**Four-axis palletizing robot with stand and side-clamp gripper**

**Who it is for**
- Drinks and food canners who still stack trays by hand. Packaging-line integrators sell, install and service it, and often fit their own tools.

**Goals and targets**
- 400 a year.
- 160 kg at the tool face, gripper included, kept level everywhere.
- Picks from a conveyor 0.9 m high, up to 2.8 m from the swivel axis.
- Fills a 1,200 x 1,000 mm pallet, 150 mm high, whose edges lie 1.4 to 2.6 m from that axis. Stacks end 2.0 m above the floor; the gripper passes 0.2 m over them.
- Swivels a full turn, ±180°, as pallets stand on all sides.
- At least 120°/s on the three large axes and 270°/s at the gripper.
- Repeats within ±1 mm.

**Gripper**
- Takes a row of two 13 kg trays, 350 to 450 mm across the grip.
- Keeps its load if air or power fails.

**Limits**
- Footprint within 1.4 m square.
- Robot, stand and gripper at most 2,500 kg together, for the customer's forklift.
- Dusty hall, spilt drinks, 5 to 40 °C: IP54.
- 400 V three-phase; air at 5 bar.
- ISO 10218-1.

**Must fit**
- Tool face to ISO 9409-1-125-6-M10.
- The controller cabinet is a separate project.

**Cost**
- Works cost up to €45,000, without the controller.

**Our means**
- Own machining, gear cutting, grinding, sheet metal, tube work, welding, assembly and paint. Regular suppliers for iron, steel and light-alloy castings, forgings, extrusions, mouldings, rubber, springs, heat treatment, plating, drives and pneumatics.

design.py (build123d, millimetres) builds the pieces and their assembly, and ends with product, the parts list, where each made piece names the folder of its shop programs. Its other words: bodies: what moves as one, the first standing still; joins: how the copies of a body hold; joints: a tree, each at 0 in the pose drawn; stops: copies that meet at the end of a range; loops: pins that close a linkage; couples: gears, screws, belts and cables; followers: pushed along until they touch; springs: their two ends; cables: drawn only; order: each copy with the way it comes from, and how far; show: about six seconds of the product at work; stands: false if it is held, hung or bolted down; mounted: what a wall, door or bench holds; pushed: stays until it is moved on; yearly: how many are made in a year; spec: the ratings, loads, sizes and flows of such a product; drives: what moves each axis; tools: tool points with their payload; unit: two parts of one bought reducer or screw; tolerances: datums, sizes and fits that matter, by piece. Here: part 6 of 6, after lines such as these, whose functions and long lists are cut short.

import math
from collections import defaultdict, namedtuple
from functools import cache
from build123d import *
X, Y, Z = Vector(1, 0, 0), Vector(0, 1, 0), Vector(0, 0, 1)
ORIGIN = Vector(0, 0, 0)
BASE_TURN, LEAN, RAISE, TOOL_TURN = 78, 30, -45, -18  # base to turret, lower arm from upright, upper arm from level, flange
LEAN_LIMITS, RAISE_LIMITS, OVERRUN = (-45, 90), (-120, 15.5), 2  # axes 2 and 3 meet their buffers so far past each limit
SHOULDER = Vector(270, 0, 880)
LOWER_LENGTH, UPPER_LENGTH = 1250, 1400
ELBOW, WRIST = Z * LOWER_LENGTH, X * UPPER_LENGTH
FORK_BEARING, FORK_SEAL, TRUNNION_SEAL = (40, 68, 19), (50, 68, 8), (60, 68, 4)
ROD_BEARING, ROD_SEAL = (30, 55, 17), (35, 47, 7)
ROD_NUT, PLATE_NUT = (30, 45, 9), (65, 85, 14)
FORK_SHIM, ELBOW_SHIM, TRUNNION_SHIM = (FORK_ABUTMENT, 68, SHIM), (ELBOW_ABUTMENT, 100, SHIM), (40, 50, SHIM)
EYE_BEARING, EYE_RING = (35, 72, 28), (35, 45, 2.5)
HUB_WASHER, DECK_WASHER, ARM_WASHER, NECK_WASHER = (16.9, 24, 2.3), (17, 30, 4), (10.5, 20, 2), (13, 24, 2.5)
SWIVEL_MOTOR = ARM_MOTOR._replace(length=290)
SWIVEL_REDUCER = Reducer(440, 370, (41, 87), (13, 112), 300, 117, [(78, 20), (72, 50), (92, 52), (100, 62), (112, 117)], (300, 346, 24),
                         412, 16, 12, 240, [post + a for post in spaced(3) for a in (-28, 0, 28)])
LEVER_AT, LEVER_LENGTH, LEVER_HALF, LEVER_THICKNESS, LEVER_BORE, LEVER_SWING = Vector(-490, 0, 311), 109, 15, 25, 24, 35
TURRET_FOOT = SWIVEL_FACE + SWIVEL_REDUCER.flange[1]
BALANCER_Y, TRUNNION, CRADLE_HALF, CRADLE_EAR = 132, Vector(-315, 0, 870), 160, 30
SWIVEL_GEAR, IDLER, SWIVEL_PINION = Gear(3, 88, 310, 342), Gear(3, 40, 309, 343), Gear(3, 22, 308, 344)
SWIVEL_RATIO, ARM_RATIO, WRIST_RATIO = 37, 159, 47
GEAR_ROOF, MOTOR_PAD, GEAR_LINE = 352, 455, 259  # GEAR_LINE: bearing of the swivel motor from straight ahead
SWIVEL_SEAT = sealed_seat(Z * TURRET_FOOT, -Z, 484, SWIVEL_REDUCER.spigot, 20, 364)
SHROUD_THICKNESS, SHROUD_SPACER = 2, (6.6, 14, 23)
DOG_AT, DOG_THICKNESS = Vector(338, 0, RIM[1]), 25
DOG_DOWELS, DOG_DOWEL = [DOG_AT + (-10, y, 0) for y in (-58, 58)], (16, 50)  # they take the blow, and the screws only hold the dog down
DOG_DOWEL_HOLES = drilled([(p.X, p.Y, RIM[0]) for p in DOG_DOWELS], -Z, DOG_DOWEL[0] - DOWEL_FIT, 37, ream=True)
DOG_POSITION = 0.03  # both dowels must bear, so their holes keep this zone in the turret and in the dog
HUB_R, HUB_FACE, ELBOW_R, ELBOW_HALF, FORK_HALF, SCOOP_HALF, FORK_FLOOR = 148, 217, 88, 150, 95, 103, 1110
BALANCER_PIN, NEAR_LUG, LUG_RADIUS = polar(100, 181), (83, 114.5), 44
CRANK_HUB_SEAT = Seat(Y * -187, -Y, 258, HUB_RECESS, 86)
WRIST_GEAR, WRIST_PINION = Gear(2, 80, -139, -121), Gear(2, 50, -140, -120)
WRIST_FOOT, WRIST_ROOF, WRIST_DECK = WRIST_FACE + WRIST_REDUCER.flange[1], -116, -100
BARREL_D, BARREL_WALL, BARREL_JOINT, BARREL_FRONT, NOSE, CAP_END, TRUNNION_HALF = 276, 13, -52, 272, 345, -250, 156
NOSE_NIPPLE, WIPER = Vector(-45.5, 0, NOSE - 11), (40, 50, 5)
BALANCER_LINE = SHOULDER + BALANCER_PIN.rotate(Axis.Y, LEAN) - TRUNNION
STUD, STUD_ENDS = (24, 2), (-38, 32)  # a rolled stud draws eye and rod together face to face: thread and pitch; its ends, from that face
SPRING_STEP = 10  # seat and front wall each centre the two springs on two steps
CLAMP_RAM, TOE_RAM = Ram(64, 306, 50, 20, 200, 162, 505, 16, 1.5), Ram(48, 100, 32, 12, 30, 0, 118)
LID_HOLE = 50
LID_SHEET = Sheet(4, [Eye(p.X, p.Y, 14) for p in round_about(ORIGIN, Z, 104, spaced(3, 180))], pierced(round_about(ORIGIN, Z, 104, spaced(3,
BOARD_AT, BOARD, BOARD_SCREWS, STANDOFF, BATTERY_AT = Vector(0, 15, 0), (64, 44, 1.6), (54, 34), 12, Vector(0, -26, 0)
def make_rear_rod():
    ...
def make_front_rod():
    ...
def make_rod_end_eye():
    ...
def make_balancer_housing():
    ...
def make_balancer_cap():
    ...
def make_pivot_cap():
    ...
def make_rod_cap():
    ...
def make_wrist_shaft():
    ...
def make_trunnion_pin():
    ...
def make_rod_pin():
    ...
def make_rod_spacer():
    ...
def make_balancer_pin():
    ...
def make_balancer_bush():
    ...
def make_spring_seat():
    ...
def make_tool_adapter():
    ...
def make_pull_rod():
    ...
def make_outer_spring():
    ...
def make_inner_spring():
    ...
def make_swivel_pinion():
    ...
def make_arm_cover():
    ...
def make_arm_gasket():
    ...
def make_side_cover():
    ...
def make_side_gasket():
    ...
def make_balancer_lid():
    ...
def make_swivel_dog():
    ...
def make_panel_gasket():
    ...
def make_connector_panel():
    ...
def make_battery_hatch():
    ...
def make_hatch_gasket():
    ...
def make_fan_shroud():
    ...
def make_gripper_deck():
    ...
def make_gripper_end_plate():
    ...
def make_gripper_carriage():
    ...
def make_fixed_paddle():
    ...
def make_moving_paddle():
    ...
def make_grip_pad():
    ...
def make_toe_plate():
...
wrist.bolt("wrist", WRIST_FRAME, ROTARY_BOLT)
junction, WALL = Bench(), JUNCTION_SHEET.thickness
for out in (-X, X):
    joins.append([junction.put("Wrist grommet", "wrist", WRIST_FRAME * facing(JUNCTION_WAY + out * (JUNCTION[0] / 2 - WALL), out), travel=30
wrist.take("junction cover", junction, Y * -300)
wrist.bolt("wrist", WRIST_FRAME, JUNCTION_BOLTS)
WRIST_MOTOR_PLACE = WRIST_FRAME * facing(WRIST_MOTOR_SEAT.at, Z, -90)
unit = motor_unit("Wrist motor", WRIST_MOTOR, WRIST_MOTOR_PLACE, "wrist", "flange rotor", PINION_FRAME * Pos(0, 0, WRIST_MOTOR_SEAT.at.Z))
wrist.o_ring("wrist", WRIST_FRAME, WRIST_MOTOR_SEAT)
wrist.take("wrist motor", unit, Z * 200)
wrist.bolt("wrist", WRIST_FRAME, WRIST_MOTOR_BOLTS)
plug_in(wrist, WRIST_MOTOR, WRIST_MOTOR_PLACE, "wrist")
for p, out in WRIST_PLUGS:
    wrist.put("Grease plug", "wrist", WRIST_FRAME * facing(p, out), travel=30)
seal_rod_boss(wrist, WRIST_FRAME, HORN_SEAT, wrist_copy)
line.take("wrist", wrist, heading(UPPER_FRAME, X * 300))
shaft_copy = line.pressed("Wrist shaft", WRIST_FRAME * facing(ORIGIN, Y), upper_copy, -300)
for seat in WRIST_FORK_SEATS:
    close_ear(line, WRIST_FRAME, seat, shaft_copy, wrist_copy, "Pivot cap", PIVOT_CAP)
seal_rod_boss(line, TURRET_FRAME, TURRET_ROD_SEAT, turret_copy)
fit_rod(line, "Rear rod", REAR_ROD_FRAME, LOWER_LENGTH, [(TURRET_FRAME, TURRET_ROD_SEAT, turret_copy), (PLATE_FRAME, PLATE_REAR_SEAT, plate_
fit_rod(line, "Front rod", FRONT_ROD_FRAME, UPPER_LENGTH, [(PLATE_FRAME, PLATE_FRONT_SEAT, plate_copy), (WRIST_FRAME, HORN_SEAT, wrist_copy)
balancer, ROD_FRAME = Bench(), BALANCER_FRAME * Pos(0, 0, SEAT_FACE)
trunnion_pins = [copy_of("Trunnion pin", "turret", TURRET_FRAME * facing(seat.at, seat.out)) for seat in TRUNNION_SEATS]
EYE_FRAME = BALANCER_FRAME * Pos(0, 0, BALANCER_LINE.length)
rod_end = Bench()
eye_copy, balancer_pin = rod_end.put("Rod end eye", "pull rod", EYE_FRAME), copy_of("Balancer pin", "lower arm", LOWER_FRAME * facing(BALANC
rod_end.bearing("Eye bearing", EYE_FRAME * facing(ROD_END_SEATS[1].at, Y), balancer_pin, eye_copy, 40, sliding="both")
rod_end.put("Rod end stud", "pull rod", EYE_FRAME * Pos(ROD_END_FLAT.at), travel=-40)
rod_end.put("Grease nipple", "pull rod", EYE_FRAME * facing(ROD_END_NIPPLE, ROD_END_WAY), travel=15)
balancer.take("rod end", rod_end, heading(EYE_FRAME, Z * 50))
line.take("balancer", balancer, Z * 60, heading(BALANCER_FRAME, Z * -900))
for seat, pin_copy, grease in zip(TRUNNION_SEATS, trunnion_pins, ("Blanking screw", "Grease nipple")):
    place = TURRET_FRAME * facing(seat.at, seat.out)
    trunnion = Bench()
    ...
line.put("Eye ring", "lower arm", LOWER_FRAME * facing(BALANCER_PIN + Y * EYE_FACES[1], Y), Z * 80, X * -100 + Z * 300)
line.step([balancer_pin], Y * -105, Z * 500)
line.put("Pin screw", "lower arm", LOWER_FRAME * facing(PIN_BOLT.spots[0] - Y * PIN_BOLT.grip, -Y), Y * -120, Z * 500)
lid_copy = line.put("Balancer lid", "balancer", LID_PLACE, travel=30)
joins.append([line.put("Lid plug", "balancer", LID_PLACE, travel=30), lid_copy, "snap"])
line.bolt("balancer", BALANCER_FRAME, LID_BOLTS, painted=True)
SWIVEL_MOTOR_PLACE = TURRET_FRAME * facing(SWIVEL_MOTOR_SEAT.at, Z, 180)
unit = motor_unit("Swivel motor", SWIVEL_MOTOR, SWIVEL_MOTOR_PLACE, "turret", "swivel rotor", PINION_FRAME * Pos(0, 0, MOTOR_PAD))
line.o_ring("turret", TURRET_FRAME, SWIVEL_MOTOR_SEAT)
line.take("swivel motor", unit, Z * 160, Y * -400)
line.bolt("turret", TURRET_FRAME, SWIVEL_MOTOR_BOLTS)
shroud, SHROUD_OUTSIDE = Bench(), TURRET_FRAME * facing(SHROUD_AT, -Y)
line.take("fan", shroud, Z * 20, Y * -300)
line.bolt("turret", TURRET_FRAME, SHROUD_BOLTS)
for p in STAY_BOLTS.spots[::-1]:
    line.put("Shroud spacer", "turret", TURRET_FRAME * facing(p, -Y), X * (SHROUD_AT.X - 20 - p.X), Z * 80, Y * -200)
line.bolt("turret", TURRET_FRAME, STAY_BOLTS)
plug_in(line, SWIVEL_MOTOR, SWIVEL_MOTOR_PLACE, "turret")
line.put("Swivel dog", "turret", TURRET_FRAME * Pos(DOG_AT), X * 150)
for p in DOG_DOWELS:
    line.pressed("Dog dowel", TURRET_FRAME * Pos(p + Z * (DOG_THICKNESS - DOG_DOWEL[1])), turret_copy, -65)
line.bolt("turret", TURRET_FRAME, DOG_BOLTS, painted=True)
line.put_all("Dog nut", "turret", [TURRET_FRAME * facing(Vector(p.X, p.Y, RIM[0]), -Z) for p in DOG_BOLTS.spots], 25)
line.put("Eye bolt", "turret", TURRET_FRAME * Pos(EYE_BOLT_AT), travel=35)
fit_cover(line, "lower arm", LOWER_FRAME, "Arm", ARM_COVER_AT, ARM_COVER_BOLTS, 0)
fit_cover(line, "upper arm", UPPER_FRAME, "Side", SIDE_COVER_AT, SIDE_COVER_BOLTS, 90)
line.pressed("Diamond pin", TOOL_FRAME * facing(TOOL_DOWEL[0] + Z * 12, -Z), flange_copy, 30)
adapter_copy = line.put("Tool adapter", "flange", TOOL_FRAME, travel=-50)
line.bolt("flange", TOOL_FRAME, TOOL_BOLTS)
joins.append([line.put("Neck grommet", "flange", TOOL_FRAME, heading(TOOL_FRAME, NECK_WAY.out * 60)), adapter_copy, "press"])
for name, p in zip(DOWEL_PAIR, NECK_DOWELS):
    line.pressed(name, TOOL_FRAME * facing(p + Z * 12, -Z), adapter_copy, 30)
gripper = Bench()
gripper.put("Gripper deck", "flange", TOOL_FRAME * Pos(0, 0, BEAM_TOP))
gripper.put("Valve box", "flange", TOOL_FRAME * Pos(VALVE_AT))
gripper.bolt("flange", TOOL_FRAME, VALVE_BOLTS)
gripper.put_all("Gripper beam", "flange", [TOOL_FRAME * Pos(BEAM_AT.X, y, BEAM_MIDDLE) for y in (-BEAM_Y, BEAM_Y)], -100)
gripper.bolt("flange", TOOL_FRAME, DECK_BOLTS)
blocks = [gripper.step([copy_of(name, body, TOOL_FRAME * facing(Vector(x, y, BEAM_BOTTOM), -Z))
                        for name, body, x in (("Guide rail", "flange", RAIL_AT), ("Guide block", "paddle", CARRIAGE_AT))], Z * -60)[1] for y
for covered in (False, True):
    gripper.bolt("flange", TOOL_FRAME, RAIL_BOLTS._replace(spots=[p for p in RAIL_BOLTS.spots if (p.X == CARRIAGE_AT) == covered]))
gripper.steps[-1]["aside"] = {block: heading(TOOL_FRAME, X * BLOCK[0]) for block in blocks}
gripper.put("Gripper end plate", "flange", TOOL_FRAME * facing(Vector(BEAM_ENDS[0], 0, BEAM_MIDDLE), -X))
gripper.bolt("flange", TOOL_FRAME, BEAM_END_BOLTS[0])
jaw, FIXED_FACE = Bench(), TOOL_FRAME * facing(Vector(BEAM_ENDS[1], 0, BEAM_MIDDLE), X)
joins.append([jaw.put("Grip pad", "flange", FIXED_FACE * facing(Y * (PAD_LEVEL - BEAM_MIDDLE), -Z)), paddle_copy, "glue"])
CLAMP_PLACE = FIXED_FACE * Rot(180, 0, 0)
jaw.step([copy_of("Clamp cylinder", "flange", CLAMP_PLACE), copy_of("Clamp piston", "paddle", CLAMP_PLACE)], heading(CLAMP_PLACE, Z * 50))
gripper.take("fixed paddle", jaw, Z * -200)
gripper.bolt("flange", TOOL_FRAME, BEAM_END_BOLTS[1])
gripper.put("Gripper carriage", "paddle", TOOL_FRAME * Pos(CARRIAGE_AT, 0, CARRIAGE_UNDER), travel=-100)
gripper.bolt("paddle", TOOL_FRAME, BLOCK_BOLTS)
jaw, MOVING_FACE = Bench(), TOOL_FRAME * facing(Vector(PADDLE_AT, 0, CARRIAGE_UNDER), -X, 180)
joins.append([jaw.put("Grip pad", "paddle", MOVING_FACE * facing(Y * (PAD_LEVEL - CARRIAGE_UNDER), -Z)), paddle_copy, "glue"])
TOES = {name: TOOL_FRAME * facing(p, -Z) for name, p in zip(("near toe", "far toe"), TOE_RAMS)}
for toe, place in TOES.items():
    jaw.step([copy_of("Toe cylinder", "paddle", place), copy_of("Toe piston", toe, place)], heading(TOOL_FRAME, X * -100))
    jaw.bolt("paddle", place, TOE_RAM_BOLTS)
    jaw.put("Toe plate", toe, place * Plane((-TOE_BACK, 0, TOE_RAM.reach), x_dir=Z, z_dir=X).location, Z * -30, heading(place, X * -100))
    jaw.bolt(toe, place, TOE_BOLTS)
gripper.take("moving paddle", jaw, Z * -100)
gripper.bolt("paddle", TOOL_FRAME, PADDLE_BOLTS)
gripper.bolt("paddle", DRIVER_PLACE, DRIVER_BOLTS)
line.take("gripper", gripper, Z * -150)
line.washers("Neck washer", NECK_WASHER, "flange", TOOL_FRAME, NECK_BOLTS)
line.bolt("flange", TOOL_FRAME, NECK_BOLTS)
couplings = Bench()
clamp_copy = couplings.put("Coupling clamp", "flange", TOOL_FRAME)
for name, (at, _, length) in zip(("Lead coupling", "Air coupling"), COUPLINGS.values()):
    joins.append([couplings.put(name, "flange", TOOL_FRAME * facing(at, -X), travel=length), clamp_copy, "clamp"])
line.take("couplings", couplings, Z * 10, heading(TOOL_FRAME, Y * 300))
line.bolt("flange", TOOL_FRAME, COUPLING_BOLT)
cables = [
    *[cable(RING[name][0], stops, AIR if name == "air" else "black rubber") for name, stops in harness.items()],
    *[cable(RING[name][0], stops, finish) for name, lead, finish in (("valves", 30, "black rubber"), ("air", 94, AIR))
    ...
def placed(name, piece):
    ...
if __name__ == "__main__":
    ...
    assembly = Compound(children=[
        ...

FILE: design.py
        *placed("Wrist shaft", make_wrist_shaft()),  # Wrist shaft
        *placed("Pivot cap", make_pivot_cap()),  # Pivot cap
        *placed("Rear rod", make_rear_rod()),  # Rear rod
        *placed("Rod pin", make_rod_pin()),  # Rod pin
        *placed("Painted screw M6x20", socket_screw(6, 20)),  # Painted screw M6x20
        *placed("Rod bearing inner", taper_cone(*ROD_BEARING)),  # Rod bearing inner
        *placed("Rod bearing outer", taper_cup(*ROD_BEARING)),  # Rod bearing outer
        *placed("Rod spacer", make_rod_spacer()),  # Rod spacer
        *placed("Rod lock nut", lock_nut(*ROD_NUT)),  # Rod lock nut
        *placed("Rod cap", make_rod_cap()),  # Rod cap
        *placed("Front rod", make_front_rod()),  # Front rod
        *placed("Balancer housing", make_balancer_housing()),  # Balancer housing
        *placed("Balancer bush", make_balancer_bush()),  # Balancer bush
        *placed("Rod wiper", lip_seal(*WIPER)),  # Rod wiper
        *placed("Trunnion pin", make_trunnion_pin()),  # Trunnion pin
        *placed("Trunnion seal", lip_seal(*TRUNNION_SEAL)),  # Trunnion seal
        *placed("Outer spring", make_outer_spring()),  # Outer spring
        *placed("Inner spring", make_inner_spring()),  # Inner spring
        *placed("Spring seat", make_spring_seat()),  # Spring seat
        *placed("Pull rod", make_pull_rod()),  # Pull rod
        *placed("Screw M20x45", socket_screw(20, 45)),  # Screw M20x45
        *placed("Rod end eye", make_rod_end_eye()),  # Rod end eye
        *placed("Eye bearing inner", ball_inner(*EYE_BEARING)),  # Eye bearing inner
        *placed("Eye bearing outer", ball_outer(*EYE_BEARING)),  # Eye bearing outer
        *placed("Rod end stud", plain(STUD_ENDS[0], [(STUD[0], STUD_ENDS[1])])),  # Rod end stud
        *placed("Eye ring", washer(*EYE_RING)),  # Eye ring
        *placed("Balancer cap", make_balancer_cap()),  # Balancer cap
        *placed("Painted screw M12x35", socket_screw(12, 35)),  # Painted screw M12x35
        *placed("Trunnion shim", washer(*TRUNNION_SHIM)),  # Trunnion shim
        *placed("Balancer pin", make_balancer_pin()),  # Balancer pin
        *placed("Pin screw", socket_screw(10, 100)),  # Pin screw
        *placed("Balancer lid", make_balancer_lid()),  # Balancer lid
        *placed("Lid plug", grommet(0, LID_HOLE, LID_SHEET.thickness)),  # Lid plug
        *placed("Swivel motor stator", motor_stator(SWIVEL_MOTOR, MOTOR_SIDE_HOLES)),  # Swivel motor stator
        *placed("Swivel motor brake", motor_brake(SWIVEL_MOTOR)),  # Swivel motor brake
        *placed("Swivel motor encoder", motor_encoder(SWIVEL_MOTOR)),  # Swivel motor encoder
        *placed("Swivel motor bearing", closed_bearing(*SWIVEL_MOTOR.bearing)),  # Swivel motor bearing
        *placed("Swivel motor rotor", motor_rotor(SWIVEL_MOTOR, 29)),  # Swivel motor rotor
        *placed("Swivel pinion", make_swivel_pinion()),  # Swivel pinion
        *placed("Screw M12x40", socket_screw(12, 40)),  # Screw M12x40
        *placed("Fan shroud", make_fan_shroud()),  # Fan shroud
        *placed("Cooling fan", fan()),  # Cooling fan
        *placed("Screw M4x10", socket_screw(4, 10)),  # Screw M4x10
        *placed("Fan guard", fan_guard()),  # Fan guard
        *placed("Shroud spacer", washer(*SHROUD_SPACER)),  # Shroud spacer
        *placed("Screw M6x35", socket_screw(6, 35)),  # Screw M6x35
        *placed("Swivel dog", make_swivel_dog()),  # Swivel dog
        *placed("Dog dowel", dowel(*DOG_DOWEL)),  # Dog dowel
        *placed("Painted screw M16x80", socket_screw(16, 80)),  # Painted screw M16x80
        *placed("Dog nut", hexagon_nut(16, 24, 14.8)),  # Dog nut
        *placed("Eye bolt", eye_bolt()),  # Eye bolt
        *placed("Arm gasket", make_arm_gasket()),  # Arm gasket
        *placed("Arm cover", make_arm_cover()),  # Arm cover
        *placed("Harness clamp", harness_clamp()),  # Harness clamp
        *placed("Side gasket", make_side_gasket()),  # Side gasket
        *placed("Side cover", make_side_cover()),  # Side cover
        *placed("Connector panel", make_connector_panel()),  # Connector panel
        *placed("Battery hatch", make_battery_hatch()),  # Battery hatch
        *placed("Hatch gasket", make_hatch_gasket()),  # Hatch gasket
        *placed("Standoff", plain(0, [(4.2, STANDOFF)], [(3, STANDOFF)])),  # Standoff
        *placed("Battery board", make_battery_board()),  # Battery board
        *placed("Earth stud", socket_screw(5, 12)),  # Earth stud
        *placed("Earth lug", earth_lug()),  # Earth lug
        *placed("Earth nut", hexagon_nut(5, 8, 4.7, 6.2)),  # Earth nut
        *placed("Screw M3x8", socket_screw(3, 8)),  # Screw M3x8
        *placed("Backup battery", lugged_box((56, 18, 18), 2, 68, 3)),  # Backup battery
        *placed("Screw M3x6", socket_screw(3, 6)),  # Screw M3x6
        *placed("Power connector", heavy_connector()),  # Power connector
        *placed("Encoder connector", heavy_connector()),  # Encoder connector
        *placed("User socket", hexagon_piece(plain(-12, [(20, 0), (26, 30), (30, 55), (18, 70)]), 30, 5)),  # User socket
        *placed("Air inlet", hexagon_piece(plain(-12, [(16, 0), (17, 30)], [(7, 30)]), 22, 8)),  # Air inlet
        *placed("Panel gasket", make_panel_gasket()),  # Panel gasket
        *placed("Tool adapter", make_tool_adapter()),  # Tool adapter
        *placed("Screw M10x30", socket_screw(10, 30)),  # Screw M10x30
        *placed("Neck grommet", neck_grommet()),  # Neck grommet
        *placed("Gripper deck", make_gripper_deck()),  # Gripper deck
        *placed("Valve box", valve_box()),  # Valve box
        *placed("Screw M6x25", socket_screw(6, 25)),  # Screw M6x25
        *placed("Gripper beam", make_gripper_beam()),  # Gripper beam
        *placed("Guide rail", guide_rail()),  # Guide rail
        *placed("Guide block", guide_block()),  # Guide block
        *placed("Screw M5x20", socket_screw(5, 20)),  # Screw M5x20
        *placed("Gripper end plate", make_gripper_end_plate()),  # Gripper end plate
        *placed("Fixed paddle", make_fixed_paddle()),  # Fixed paddle
        *placed("Grip pad", make_grip_pad()),  # Grip pad
        *placed("Clamp cylinder", ram_barrel(CLAMP_RAM, CLAMP_RAM_HOLES)),  # Clamp cylinder
        *placed("Clamp piston", ram_piston(CLAMP_RAM)),  # Clamp piston
        *placed("Screw M8x20", socket_screw(8, 20)),  # Screw M8x20
        *placed("Driver block", make_driver_block()),  # Driver block
        *placed("Gripper carriage", make_gripper_carriage()),  # Gripper carriage
        *placed("Screw M5x18", socket_screw(5, 18)),  # Screw M5x18
        *placed("Moving paddle", make_moving_paddle()),  # Moving paddle
        *placed("Toe cylinder", guided_barrel(TOE_RAM)),  # Toe cylinder
        *placed("Toe piston", guided_piston(TOE_RAM)),  # Toe piston
        *placed("Screw M6x55", socket_screw(6, 55)),  # Screw M6x55
        *placed("Toe plate", make_toe_plate()),  # Toe plate
        *placed("Screw M8x16", socket_screw(8, 16)),  # Screw M8x16
        *placed("Screw M8x35", socket_screw(8, 35)),  # Screw M8x35
        *placed("Neck washer", washer(*NECK_WASHER)),  # Neck washer
        *placed("Coupling clamp", coupling_clamp()),  # Coupling clamp
        *placed("Lead coupling", lead_coupling()),  # Lead coupling
        *placed("Air coupling", air_coupling()),  # Air coupling
        *placed("Screw M6x65", socket_screw(6, 65)),  # Screw M6x65
    ])


def hinge(name, on, moves, frame, axis=Y, at=ORIGIN, **more):
    return {"name": name, "type": "hinge", "on": on, "moves": moves, "at": spot(frame, at), "axis": axis, **more}


def slide(name, on, moves, frame, travel):
    return {"name": name, "type": "slide", "on": on, "moves": moves, "at": frame.position, "axis": heading(frame, Z), "range": travel}


def pin_between(first, second, frame, at):
    return {"between": [first, second], "at": spot(frame, at), "axis": Y}


def servo(joint, motor, number, rated, peak, speed):
    return {"joint": joint, "by": [f"{motor} stator-{number}", f"{motor} rotor-{number}"], "rated": rated, "peak": peak, "speed": speed, "brake": True}


def balancer_travel(lean):
    return (SHOULDER + BALANCER_PIN.rotate(Axis.Y, lean) - TRUNNION).length - BALANCER_LINE.length


def balancer_swing(lean):
    return Z.get_angle(SHOULDER + BALANCER_PIN.rotate(Axis.Y, lean) - TRUNNION) - Z.get_angle(BALANCER_LINE)


def backward(limits):
    return [-limits[1], -limits[0]]


LEAN_RANGE, RAISE_RANGE = [limit - LEAN for limit in LEAN_LIMITS], [limit - RAISE for limit in RAISE_LIMITS]
OPENING_RANGE = [angle - 90 - LEAN - RAISE for angle in (20, 170)]
FOR_LEAN, FOR_RAISE = {"axis 3": -18 - RAISE}, {"axis 2": 58 - LEAN}

product = {
    "name": "Four-axis palletizing robot, 160 kg",
    "yearly": 400,

    "pieces": pieces,
    "bodies": dict(bodies),
    "joins": joins,
    "joints": [
        hinge("axis 1", "base", "turret", TURRET_FRAME, Z, Z * TURRET_FOOT, range=[BASE_TURN - 180, BASE_TURN + 180]),
        hinge("axis 2", "turret", "lower arm", LOWER_FRAME, Y, Y * HUB_FACE, range=LEAN_RANGE, after=FOR_LEAN),
        # The cell's own limits keep the gripper off the stand, which it can reach near the lower end of axis 3.
        hinge("axis 3", "turret", "crank", CRANK_FRAME, -Y, CRANK_HUB_SEAT.at, range=RAISE_RANGE, after=FOR_RAISE),
        hinge("elbow", "lower arm", "upper arm", UPPER_FRAME, range=backward(OPENING_RANGE)),
        hinge("link pin", "crank", "link", LINK_FRAME, range=OPENING_RANGE),
        hinge("plate pivot", "lower arm", "elbow plate", PLATE_FRAME, Y, Y * 220, range=backward(LEAN_RANGE), after=FOR_LEAN),
        hinge("rear rod pin", "turret", "rear rod", REAR_ROD_FRAME, range=LEAN_RANGE, after=FOR_LEAN),
        hinge("front rod pin", "elbow plate", "front rod", FRONT_ROD_FRAME, range=backward(RAISE_RANGE), after=FOR_RAISE),
        hinge("wrist pivot", "upper arm", "wrist", WRIST_FRAME, range=RAISE_RANGE, after=FOR_RAISE),
        hinge("axis 4", "wrist", "flange", TOOL_FRAME, Z, range=[-360 - TOOL_TURN, 360 - TOOL_TURN]),
        hinge("trunnion", "turret", "balancer", BALANCER_FRAME, range=[balancer_swing(80), balancer_swing(LEAN_LIMITS[0])], after=FOR_LEAN),
        slide("balancer stroke", "balancer", "pull rod", BALANCER_FRAME * Pos(0, 0, NOSE), [balancer_travel(0), balancer_travel(LEAN_LIMITS[1])]),
        hinge("stop lever", "base", "stop lever", LEVER_FRAME, Z, range=[-LEVER_SWING, LEVER_SWING]),
        hinge("swivel gear", "turret", "swivel gear", TURRET_FRAME, Z, Z * GEAR_ROOF),
        hinge("idler", "turret", "idler", IDLER_FRAME, Z, Z * IDLER.z0),
        hinge("swivel rotor", "turret", "swivel rotor", SWIVEL_MOTOR_PLACE, Z),
        hinge("lower arm rotor", "turret", "lower arm rotor", ARM_MOTOR_PLACES["lower arm"]),
        hinge("crank rotor", "turret", "crank rotor", ARM_MOTOR_PLACES["crank"], -Y),
        hinge("wrist gear", "wrist", "wrist gear", WRIST_GEAR_FRAME, Z, Z * WRIST_ROOF),
        hinge("flange rotor", "wrist", "flange rotor", WRIST_MOTOR_PLACE, Z),
        slide("clamp", "flange", "paddle", CLAMP_PLACE, [-CLAMP_RAM.out, CLAMP_RAM.stroke - CLAMP_RAM.out]),
        *[slide(toe, "paddle", toe, place, [0, TOE_RAM.stroke]) for toe, place in TOES.items()],
    ],
    "loops": [
        pin_between("link", "upper arm", LINK_FRAME, ELBOW),
        pin_between("rear rod", "elbow plate", REAR_ROD_FRAME, X * LOWER_LENGTH),
        pin_between("front rod", "wrist", FRONT_ROD_FRAME, WRIST),
        pin_between("pull rod", "lower arm", EYE_FRAME, ORIGIN),
    ],
    "stops": [{"joint": joint, "at": at, "between": [f"{name} piston-{k}", f"{name} cylinder-{k}"]}
              for joint, name, k, ram in (("clamp", "Clamp", 1, CLAMP_RAM), ("near toe", "Toe", 1, TOE_RAM), ("far toe", "Toe", 2, TOE_RAM))
              for at in (-ram.out, ram.stroke - ram.out)]
    + [{"joint": "stop lever", "at": side * LEVER_SWING, "between": ["Stop lever-1", buffer]} for side, buffer in zip((-1, 1), lever_buffers)],
    "followers": [{"joint": "stop lever", "between": ["Stop lever-1", "Swivel dog-1"], "pushed": True}],
    "couples": [
        {"follows": "swivel gear", "drive": "axis 1", "ratio": SWIVEL_RATIO, "between": ["Swivel reducer input gear-1", "Swivel reducer carrier-1"], "unit": True},
        {"follows": "idler", "drive": "swivel gear", "ratio": -SWIVEL_GEAR.teeth / IDLER.teeth, "between": ["Idler gear-1", "Swivel gear-1"]},
        {"follows": "swivel rotor", "drive": "idler", "ratio": -IDLER.teeth / SWIVEL_PINION.teeth, "between": ["Swivel pinion-1", "Idler gear-1"]},
        {"follows": "crank rotor", "drive": "axis 3", "ratio": ARM_RATIO, "between": ["Arm reducer input gear-1", "Arm reducer carrier-1"], "unit": True},
        {"follows": "lower arm rotor", "drive": "axis 2", "ratio": ARM_RATIO, "between": ["Arm reducer input gear-2", "Arm reducer carrier-2"], "unit": True},
        {"follows": "wrist gear", "drive": "axis 4", "ratio": -WRIST_RATIO, "between": ["Wrist reducer input gear-1", "Wrist reducer carrier-1"], "unit": True},
        {"follows": "flange rotor", "drive": "wrist gear", "ratio": -WRIST_GEAR.teeth / WRIST_PINION.teeth, "between": ["Wrist pinion-1", "Wrist gear-1"]},
    ],
    "springs": [{"copy": copy, "from": ["pull rod", spot(ROD_FRAME, Z * step)], "to": ["balancer", spot(BALANCER_FRAME, Z * (BARREL_FRONT - step))]}
                for copy, step in (("Outer spring-1", 0), ("Inner spring-1", SPRING_STEP))]
    + [{"copy": "Lever spring-1", "from": ["stop lever", POST_PLACES[0].position], "to": ["base", POST_PLACES[1].position]}],
    # Rated motor torques of 35, 35 and 8.3 N m, through 148, 159 and 75 at 80 to 85 %, and no more than the reducers bear.
    # They hold up to 1,500 rpm; the top speeds take 3,450, 3,710 and 3,820 of the motors' 4,000 rpm, and last only for the middle of a move.
    "drives": [
        servo("axis 1", "Swivel motor", 1, 3900, 9700, 140),
        servo("axis 2", "Arm motor", 2, 4700, 11800, 140),
        servo("axis 3", "Arm motor", 1, 4700, 11800, 140),
        servo("axis 4", "Wrist motor", 1, 500, 1200, 305),
        {"joint": "clamp", "by": ["Clamp cylinder-1", "Clamp piston-1"], "rated": 820, "peak": 980, "speed": 400},
        *[{"joint": toe, "by": [f"Toe cylinder-{k}", f"Toe piston-{k}"], "rated": 345, "peak": 402, "speed": 300} for k, toe in enumerate(TOES, 1)],
    ],
    "tools": [{"on": "Tool flange-1", "at": TOOL_FRAME.position, "payload_kg": 160}],
    "tolerances": {
        "Turret": {"datums": [SWIVEL_SEAT.at + X * SWIVEL_REDUCER.circle / 2, SWIVEL_SEAT.at + Vector(SWIVEL_REDUCER.spigot / 2, 0, 10)],
                   "features": [{"at": hole.at + Z * 10, "size": "H7", "position": DOG_POSITION} for hole in DOG_DOWEL_HOLES]},
        "Swivel dog": {"datums": [ORIGIN], "features": [{"at": p - DOG_AT + Z * 10, "size": "H7", "position": DOG_POSITION} for p in DOG_DOWELS]},
    },
    "cables": cables,
    "order": line.steps,
    "show": [
        {"move": {"axis 2": -22, "axis 3": 22, "clamp": 38}, "seconds": 0.8},
        {"move": {"axis 1": 180, "axis 4": -72, "near toe": 30, "far toe": 30}, "seconds": 1.6},
        {"move": {"axis 2": 18, "axis 3": -4}, "seconds": 0.8},
        {"move": {"clamp": -62}, "seconds": 0.4},
        {"move": {"near toe": 0, "far toe": 0}, "seconds": 0.2},
        {"move": {"axis 2": -22, "axis 3": 22}, "seconds": 0.8},
        {"move": {"axis 1": 0, "axis 4": 0}, "seconds": 1.6},
        {"move": {"axis 2": 0, "axis 3": 0}, "seconds": 0.8},
        {"move": {"clamp": 0}, "seconds": 0.4},
    ],
    "stands": False,
    "mounted": [f"Stand foot-{k}" for k in range(1, 5)] + anchors,
    # 1,700 kg for the arm; the stand's 510 kg and the gripper's 50 kg are estimates.
    # The cell's interlocked fence guards the links, and is no part of the robot.
    "spec": {"grams": (1700 + 510 + 50) * 1000, "volts": 400, "ip": 54, "mates": [["Tool flange-1", "PCD 125"]],
             "loads": [{"on": "Tool flange-1", "newtons": 1570, "way": -Z, "at": TOOL_FRAME.position}]},
}
